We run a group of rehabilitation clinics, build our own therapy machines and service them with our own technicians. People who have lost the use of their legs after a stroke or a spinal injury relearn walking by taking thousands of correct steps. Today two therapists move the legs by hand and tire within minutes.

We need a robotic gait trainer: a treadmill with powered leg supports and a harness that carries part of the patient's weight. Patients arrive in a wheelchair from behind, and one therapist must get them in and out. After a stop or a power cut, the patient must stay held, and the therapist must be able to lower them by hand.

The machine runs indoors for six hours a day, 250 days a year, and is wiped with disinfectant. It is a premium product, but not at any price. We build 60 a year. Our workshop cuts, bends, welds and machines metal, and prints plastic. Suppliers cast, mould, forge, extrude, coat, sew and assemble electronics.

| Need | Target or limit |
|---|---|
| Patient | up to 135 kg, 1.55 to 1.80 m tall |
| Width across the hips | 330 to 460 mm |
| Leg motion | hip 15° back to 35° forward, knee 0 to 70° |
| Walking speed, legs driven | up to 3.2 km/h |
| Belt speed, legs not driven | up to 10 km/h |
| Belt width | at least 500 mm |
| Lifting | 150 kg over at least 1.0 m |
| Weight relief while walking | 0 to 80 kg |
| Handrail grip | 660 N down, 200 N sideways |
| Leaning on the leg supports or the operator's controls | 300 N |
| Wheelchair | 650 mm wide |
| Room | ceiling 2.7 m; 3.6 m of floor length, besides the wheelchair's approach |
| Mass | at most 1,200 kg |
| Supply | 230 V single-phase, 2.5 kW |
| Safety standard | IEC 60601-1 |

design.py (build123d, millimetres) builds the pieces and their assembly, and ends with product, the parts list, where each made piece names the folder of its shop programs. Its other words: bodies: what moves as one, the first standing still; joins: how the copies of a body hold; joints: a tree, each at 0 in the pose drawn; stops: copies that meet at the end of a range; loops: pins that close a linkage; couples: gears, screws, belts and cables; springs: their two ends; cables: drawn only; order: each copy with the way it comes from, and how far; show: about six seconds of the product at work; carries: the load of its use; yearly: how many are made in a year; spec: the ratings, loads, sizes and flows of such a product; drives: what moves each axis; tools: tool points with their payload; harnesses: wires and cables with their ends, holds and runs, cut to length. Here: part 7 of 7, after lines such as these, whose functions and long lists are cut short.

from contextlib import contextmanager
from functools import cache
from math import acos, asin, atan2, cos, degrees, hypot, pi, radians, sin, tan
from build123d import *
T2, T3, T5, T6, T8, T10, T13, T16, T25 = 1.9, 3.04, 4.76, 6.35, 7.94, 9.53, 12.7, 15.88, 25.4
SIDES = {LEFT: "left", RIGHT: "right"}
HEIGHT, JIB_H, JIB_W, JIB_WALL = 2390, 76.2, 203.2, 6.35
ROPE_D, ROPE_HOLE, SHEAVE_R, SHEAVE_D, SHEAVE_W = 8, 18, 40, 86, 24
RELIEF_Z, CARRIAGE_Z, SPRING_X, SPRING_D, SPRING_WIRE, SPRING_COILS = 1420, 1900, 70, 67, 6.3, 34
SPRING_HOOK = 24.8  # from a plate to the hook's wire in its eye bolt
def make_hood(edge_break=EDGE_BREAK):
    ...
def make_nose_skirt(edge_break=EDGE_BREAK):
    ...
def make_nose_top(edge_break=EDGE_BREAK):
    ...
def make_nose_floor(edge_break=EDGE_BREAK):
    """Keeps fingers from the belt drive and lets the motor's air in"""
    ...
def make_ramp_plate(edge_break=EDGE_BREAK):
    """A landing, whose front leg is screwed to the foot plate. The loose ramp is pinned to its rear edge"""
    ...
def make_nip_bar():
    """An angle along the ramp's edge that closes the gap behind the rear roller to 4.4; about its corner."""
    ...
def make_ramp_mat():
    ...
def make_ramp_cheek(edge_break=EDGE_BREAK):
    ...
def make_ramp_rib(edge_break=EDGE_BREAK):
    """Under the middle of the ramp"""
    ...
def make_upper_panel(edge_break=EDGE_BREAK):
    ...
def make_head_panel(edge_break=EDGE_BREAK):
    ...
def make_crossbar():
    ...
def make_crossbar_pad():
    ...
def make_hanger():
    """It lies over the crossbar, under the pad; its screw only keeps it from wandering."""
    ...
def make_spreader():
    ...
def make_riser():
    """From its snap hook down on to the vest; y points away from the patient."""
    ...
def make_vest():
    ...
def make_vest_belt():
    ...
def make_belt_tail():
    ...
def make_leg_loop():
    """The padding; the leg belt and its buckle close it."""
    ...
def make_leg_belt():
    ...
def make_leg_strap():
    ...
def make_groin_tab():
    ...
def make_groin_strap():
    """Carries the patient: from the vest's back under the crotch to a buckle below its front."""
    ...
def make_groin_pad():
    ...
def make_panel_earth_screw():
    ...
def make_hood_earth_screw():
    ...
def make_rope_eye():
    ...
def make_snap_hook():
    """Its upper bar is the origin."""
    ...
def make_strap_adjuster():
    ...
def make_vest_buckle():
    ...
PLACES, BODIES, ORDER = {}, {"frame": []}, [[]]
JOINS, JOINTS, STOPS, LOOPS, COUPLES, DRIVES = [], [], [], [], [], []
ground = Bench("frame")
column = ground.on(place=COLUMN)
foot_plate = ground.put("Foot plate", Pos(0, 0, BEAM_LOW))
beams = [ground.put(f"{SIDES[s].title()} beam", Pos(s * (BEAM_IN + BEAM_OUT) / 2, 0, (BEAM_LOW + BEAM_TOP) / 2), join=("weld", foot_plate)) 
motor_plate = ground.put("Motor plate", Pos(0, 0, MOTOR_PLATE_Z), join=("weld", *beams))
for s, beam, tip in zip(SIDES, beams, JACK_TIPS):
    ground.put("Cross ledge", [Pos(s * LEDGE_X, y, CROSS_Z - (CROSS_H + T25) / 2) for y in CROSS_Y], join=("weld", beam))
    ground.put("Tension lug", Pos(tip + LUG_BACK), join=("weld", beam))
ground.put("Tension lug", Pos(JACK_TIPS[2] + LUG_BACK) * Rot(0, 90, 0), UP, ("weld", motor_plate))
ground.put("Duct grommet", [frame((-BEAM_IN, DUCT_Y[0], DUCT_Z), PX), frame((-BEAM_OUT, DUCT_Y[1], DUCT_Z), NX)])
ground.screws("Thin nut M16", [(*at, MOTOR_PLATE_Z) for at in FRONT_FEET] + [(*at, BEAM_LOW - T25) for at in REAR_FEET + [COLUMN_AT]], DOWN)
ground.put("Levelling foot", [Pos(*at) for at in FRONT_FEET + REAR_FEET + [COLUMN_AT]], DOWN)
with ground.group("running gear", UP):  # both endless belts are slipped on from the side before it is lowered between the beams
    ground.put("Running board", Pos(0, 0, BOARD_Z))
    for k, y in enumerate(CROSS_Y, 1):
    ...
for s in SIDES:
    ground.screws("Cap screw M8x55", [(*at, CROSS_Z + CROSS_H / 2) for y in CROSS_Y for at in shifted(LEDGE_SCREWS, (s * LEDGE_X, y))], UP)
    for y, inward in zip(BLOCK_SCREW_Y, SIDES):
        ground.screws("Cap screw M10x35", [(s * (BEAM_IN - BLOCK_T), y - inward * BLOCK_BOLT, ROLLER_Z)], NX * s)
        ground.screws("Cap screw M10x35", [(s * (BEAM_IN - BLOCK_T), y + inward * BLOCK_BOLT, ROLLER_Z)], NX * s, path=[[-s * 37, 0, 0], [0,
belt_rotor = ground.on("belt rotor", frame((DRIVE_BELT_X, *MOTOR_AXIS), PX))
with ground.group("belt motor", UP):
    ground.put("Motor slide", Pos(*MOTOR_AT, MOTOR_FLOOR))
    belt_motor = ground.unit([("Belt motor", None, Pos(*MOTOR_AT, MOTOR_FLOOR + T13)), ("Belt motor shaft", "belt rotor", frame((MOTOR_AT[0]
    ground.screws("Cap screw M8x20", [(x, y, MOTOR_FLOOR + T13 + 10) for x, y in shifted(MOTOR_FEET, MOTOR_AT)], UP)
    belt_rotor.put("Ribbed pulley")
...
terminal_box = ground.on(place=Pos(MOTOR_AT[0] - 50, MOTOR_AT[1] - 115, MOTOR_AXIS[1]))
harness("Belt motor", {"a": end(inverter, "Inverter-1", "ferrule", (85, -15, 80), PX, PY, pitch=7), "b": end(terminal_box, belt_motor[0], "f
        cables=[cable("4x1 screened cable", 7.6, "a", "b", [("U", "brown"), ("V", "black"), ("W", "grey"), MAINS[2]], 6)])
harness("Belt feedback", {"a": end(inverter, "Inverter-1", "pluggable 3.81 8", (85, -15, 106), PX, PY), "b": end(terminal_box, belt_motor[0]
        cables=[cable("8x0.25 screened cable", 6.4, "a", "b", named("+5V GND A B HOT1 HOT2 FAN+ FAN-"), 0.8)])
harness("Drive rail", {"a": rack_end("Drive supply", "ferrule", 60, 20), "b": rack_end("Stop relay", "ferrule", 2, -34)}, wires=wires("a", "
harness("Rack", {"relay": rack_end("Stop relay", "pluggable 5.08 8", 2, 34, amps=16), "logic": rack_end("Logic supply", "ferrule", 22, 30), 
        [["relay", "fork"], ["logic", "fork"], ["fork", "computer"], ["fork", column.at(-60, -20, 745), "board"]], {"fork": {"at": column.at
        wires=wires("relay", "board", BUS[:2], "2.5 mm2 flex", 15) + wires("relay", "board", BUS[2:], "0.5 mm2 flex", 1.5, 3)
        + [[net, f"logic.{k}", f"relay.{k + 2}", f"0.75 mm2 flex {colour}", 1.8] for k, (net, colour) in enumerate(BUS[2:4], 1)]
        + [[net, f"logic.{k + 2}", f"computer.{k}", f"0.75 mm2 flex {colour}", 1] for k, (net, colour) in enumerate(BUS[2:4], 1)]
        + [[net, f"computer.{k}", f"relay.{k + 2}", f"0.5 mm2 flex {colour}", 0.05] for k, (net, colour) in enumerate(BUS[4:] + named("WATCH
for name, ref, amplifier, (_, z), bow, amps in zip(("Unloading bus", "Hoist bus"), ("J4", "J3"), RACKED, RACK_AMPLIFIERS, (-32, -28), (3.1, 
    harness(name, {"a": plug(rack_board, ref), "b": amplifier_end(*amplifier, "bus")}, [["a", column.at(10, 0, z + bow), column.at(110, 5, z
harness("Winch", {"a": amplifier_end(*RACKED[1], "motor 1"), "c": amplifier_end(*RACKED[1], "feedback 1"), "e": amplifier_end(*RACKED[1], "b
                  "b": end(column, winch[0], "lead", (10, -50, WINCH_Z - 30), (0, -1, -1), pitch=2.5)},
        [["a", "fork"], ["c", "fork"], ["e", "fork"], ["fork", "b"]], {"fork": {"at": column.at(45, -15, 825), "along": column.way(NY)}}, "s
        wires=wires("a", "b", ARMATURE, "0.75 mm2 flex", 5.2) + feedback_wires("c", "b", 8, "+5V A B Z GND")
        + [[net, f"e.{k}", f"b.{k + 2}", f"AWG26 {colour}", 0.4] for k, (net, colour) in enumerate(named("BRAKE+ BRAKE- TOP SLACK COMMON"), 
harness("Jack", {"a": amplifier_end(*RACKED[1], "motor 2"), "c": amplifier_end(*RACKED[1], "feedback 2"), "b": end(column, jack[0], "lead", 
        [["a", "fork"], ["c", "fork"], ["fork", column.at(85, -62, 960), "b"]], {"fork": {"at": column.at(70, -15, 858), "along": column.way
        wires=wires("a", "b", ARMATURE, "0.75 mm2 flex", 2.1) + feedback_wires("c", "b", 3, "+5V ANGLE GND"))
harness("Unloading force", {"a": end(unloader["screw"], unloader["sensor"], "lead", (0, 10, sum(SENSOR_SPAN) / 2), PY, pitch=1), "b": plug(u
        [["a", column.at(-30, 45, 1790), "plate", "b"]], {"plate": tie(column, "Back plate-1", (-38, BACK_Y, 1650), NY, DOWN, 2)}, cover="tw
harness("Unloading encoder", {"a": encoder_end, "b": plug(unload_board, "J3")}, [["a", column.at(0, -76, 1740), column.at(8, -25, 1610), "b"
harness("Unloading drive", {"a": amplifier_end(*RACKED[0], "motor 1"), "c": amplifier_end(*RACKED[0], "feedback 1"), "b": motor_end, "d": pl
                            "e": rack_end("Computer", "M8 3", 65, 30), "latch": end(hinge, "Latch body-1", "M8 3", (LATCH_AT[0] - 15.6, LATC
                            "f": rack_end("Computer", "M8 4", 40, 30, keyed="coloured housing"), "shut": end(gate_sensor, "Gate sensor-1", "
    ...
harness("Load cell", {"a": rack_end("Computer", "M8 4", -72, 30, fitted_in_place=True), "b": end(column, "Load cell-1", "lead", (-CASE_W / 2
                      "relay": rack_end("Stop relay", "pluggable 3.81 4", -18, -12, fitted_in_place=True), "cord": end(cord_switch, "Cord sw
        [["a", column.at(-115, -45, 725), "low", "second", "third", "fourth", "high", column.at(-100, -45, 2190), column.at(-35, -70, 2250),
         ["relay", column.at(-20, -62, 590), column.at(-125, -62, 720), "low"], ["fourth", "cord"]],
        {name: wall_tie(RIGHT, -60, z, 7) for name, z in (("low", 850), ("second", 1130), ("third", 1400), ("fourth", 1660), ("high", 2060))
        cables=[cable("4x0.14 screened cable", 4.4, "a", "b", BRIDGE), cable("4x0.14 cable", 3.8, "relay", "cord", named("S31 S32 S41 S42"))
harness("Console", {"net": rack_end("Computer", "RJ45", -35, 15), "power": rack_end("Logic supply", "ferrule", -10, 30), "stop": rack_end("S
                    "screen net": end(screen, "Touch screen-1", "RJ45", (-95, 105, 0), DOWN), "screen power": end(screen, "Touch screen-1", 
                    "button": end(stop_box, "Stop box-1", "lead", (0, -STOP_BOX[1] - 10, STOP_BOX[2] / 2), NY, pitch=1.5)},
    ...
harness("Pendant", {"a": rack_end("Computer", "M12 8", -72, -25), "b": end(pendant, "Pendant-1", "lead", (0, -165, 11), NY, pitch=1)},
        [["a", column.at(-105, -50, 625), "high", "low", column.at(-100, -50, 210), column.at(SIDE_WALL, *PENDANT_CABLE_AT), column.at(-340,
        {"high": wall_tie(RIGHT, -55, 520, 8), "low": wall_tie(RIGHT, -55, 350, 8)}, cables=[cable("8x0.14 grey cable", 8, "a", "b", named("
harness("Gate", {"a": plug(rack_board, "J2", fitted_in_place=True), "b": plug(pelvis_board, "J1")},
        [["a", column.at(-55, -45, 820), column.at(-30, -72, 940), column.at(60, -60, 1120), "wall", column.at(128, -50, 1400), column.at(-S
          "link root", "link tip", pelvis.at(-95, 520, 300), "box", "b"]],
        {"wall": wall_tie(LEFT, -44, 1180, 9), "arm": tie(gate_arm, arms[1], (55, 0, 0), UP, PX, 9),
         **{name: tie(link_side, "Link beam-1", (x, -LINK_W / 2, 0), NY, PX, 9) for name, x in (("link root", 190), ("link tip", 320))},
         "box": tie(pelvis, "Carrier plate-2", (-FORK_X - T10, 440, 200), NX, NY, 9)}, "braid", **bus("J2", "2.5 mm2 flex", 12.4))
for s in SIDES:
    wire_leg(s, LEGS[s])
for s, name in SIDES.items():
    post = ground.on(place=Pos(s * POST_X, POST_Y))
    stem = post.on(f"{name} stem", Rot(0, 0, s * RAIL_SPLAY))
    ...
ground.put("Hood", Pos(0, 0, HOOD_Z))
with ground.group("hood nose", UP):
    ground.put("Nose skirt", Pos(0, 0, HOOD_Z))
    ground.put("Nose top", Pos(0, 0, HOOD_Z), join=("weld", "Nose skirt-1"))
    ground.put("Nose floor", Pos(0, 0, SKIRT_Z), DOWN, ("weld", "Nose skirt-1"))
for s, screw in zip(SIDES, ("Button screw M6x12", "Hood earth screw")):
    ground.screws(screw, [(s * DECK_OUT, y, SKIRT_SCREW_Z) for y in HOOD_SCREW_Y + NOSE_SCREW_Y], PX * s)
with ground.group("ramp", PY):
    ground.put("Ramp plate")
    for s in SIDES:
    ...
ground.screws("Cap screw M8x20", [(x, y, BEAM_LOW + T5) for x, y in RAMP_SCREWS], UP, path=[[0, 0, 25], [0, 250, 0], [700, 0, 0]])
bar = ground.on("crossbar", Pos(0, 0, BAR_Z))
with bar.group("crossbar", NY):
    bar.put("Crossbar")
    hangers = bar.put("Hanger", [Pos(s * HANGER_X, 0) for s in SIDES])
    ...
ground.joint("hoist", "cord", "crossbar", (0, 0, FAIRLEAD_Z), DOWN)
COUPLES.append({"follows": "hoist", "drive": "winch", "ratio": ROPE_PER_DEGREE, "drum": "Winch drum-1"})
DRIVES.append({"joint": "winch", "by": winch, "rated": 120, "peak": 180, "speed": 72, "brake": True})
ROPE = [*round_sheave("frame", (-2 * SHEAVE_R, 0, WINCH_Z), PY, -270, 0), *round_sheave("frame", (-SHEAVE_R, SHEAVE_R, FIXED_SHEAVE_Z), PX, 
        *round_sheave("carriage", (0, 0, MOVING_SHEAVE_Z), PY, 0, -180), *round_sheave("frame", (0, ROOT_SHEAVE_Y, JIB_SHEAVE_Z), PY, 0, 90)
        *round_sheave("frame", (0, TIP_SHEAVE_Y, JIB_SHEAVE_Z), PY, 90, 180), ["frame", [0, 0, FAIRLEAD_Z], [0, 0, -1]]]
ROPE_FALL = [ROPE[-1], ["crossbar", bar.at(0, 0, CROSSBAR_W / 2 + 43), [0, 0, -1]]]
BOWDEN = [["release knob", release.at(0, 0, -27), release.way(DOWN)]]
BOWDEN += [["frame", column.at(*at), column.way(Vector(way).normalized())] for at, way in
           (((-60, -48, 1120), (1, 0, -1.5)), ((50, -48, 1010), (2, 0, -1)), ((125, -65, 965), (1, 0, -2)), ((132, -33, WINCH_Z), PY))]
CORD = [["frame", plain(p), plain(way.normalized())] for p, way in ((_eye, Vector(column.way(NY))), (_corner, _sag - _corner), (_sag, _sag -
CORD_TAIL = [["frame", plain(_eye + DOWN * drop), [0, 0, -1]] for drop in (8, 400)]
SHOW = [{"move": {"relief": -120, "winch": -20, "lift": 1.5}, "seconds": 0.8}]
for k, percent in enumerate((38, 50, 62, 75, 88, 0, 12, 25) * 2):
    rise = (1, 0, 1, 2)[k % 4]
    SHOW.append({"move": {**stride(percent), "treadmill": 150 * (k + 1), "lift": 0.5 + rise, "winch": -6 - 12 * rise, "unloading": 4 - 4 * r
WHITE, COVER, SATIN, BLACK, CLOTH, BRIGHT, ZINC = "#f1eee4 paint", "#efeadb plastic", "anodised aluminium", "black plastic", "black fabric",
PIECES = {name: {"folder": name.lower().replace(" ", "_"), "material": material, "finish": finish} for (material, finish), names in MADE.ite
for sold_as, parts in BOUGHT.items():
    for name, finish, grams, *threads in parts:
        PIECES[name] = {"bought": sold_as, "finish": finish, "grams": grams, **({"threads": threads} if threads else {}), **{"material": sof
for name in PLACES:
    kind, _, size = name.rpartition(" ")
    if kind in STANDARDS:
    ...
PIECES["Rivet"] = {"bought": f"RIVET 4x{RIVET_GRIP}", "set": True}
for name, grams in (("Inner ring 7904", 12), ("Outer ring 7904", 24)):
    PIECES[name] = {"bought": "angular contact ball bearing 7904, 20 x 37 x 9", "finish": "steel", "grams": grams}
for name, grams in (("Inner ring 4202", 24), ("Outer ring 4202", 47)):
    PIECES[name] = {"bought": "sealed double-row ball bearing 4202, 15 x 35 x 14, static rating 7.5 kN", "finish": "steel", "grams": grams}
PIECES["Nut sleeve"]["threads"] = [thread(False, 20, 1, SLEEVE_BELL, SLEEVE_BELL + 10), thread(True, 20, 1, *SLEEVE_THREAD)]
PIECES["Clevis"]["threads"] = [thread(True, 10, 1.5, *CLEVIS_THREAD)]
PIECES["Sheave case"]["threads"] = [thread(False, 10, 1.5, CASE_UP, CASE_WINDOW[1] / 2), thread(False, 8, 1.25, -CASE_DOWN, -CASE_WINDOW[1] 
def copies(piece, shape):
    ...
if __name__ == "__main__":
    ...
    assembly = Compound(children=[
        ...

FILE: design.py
        *copies("Panel earth screw", make_panel_earth_screw()),  # Panel earth screw
        *copies("Upper panel", make_upper_panel()),  # Upper panel
        *copies("Head panel", make_head_panel()),  # Head panel
        *copies("Hood", make_hood()),  # Hood
        *copies("Nose skirt", make_nose_skirt()),  # Nose skirt
        *copies("Nose top", make_nose_top()),  # Nose top
        *copies("Nose floor", make_nose_floor()),  # Nose floor
        *copies("Hood earth screw", make_hood_earth_screw()),  # Hood earth screw
        *copies("Ramp plate", make_ramp_plate()),  # Ramp plate
        *copies("Ramp cheek", make_ramp_cheek()),  # Ramp cheek
        *copies("Ramp rib", make_ramp_rib()),  # Ramp rib
        *copies("Nip bar", make_nip_bar()),  # Nip bar
        *copies("Ramp mat", make_ramp_mat()),  # Ramp mat
        *copies("Crossbar", make_crossbar()),  # Crossbar
        *copies("Hanger", make_hanger()),  # Hanger
        *copies("Crossbar pad", make_crossbar_pad()),  # Crossbar pad
        *copies("Rope eye", make_rope_eye()),  # Rope eye
        *copies("Spreader", make_spreader()),  # Spreader
        *copies("Snap hook", make_snap_hook()),  # Snap hook
        *copies("Riser", make_riser()),  # Riser
        *copies("Strap adjuster", make_strap_adjuster()),  # Strap adjuster
        *copies("Vest", make_vest()),  # Vest
        *copies("Vest belt", make_vest_belt()),  # Vest belt
        *copies("Vest buckle", make_vest_buckle()),  # Vest buckle
        *copies("Belt tail", make_belt_tail()),  # Belt tail
        *copies("Groin strap", make_groin_strap()),  # Groin strap
        *copies("Groin pad", make_groin_pad()),  # Groin pad
        *copies("Groin tab", make_groin_tab()),  # Groin tab
        *copies("Leg strap", make_leg_strap()),  # Leg strap
        *copies("Leg loop", make_leg_loop()),  # Leg loop
        *copies("Leg belt", make_leg_belt()),  # Leg belt
    ])

product = {
    "name": "Treadmill gait trainer",
    "yearly": 60,
    "pieces": {name: PIECES[name] for name in PLACES},
    "bodies": BODIES,
    "joins": JOINS,
    "joints": JOINTS,
    "stops": STOPS,
    "loops": LOOPS,
    "couples": COUPLES,
    "drives": DRIVES,
    "springs": [{"copy": name, "from": ["relief plate", relief.at(s * SPRING_X, 0, T10 + SPRING_HOOK)], "to": ["carriage", carriage.at(s * SPRING_X, 0, -SPRING_HOOK)]}
                for name, s in zip(springs, SIDES)],
    # Supply rails
    #   230 V, 11 A: fused inlet -> mains terminal (Inlet, the three earths) -> isolating transformer (Primary) and inverter (Treadmill)
    #   48 V, 15 A, 30 A peak: drive supply (Drive mains) -> contactors of the stop relay (Drive rail) -> power boards (Rack, Gate), with time-lag fuses in holders:
    #     16 A for both legs (12.4 A), 10 A for each leg (6.2 A), for winch and jack (7.3 A) and for the unloading drive
    #   24 V, 3 x 2 A: logic supply (Logic mains) -> stop relay and the amplifiers' logic (Rack, each bus); computer, pendant, latch switch and gate sensor (Rack); screen (Console)
    #   5 V, 0.2 A: each amplifier -> its encoders and sensor boards (hip feedback, knee, Unloading drive, Winch, Jack)
    # CAN runs in screened pairs and is terminated on the two power boards
    # Consumer: its driver or input (the harness)
    #   hip and knee motors, 3.1 A, 17 A peak: outputs 1 and 2 of that leg's amplifier (hip motor, knee), fed from the pelvis power board (leg bus)
    #   their encoders, force sensors and potentiometers: that joint's sensor board (encoder, force, angle), on to the amplifier (hip feedback, knee)
    #   unloading motor: lower amplifier in the column (Unloading drive, Unloading bus); its encoder and force sensor: a sensor board beside them, on to that amplifier
    #   winch motor, encoder, and brake with limit switches: output 1, feedback 1 and brake socket of the upper amplifier (Winch, Hoist bus)
    #   jack motor and potentiometer: its output 2 and feedback 2 (Jack)
    #   belt motor, 6 A: inverter (Belt motor); its encoder, thermal cut-out and fan: inverter (Belt feedback)
    #   rope load cell (Load cell), pendant (Pendant), the gate latch's switch and the gate sensor (Unloading drive): computer, which counts the gate as locked only when both report
    #   stop button (Console) and stop cord (Load cell): two channels each of the stop relay, which opens the 48 V rail and the inverter's safe torque off (Treadmill);
    #     the winch brake then shuts
    "cables": [*({"d": ROPE_D, "finish": "white fabric", "through": part} for part in (ROPE, ROPE_FALL)), *({"d": 4, "finish": "#e8d2c8 fabric", "through": part} for part in (CORD, CORD_TAIL)),
               {"d": 5, "finish": BLACK, "through": BOWDEN}],
    "harnesses": HARNESSES,
    "tools": [{"on": "Crossbar-1", "at": bar.at(), "payload_kg": 135}],
    "carries": [{"on": ["Running board-1"], "newtons": 1350}, {"on": ["Crossbar-1"], "newtons": 1470}],
    "order": ORDER[0],
    "show": SHOW,
    "spec": {"grams": 1_000_000, "size": [None, 2630, HEIGHT], "volts": 230, "watts": 2500},
}
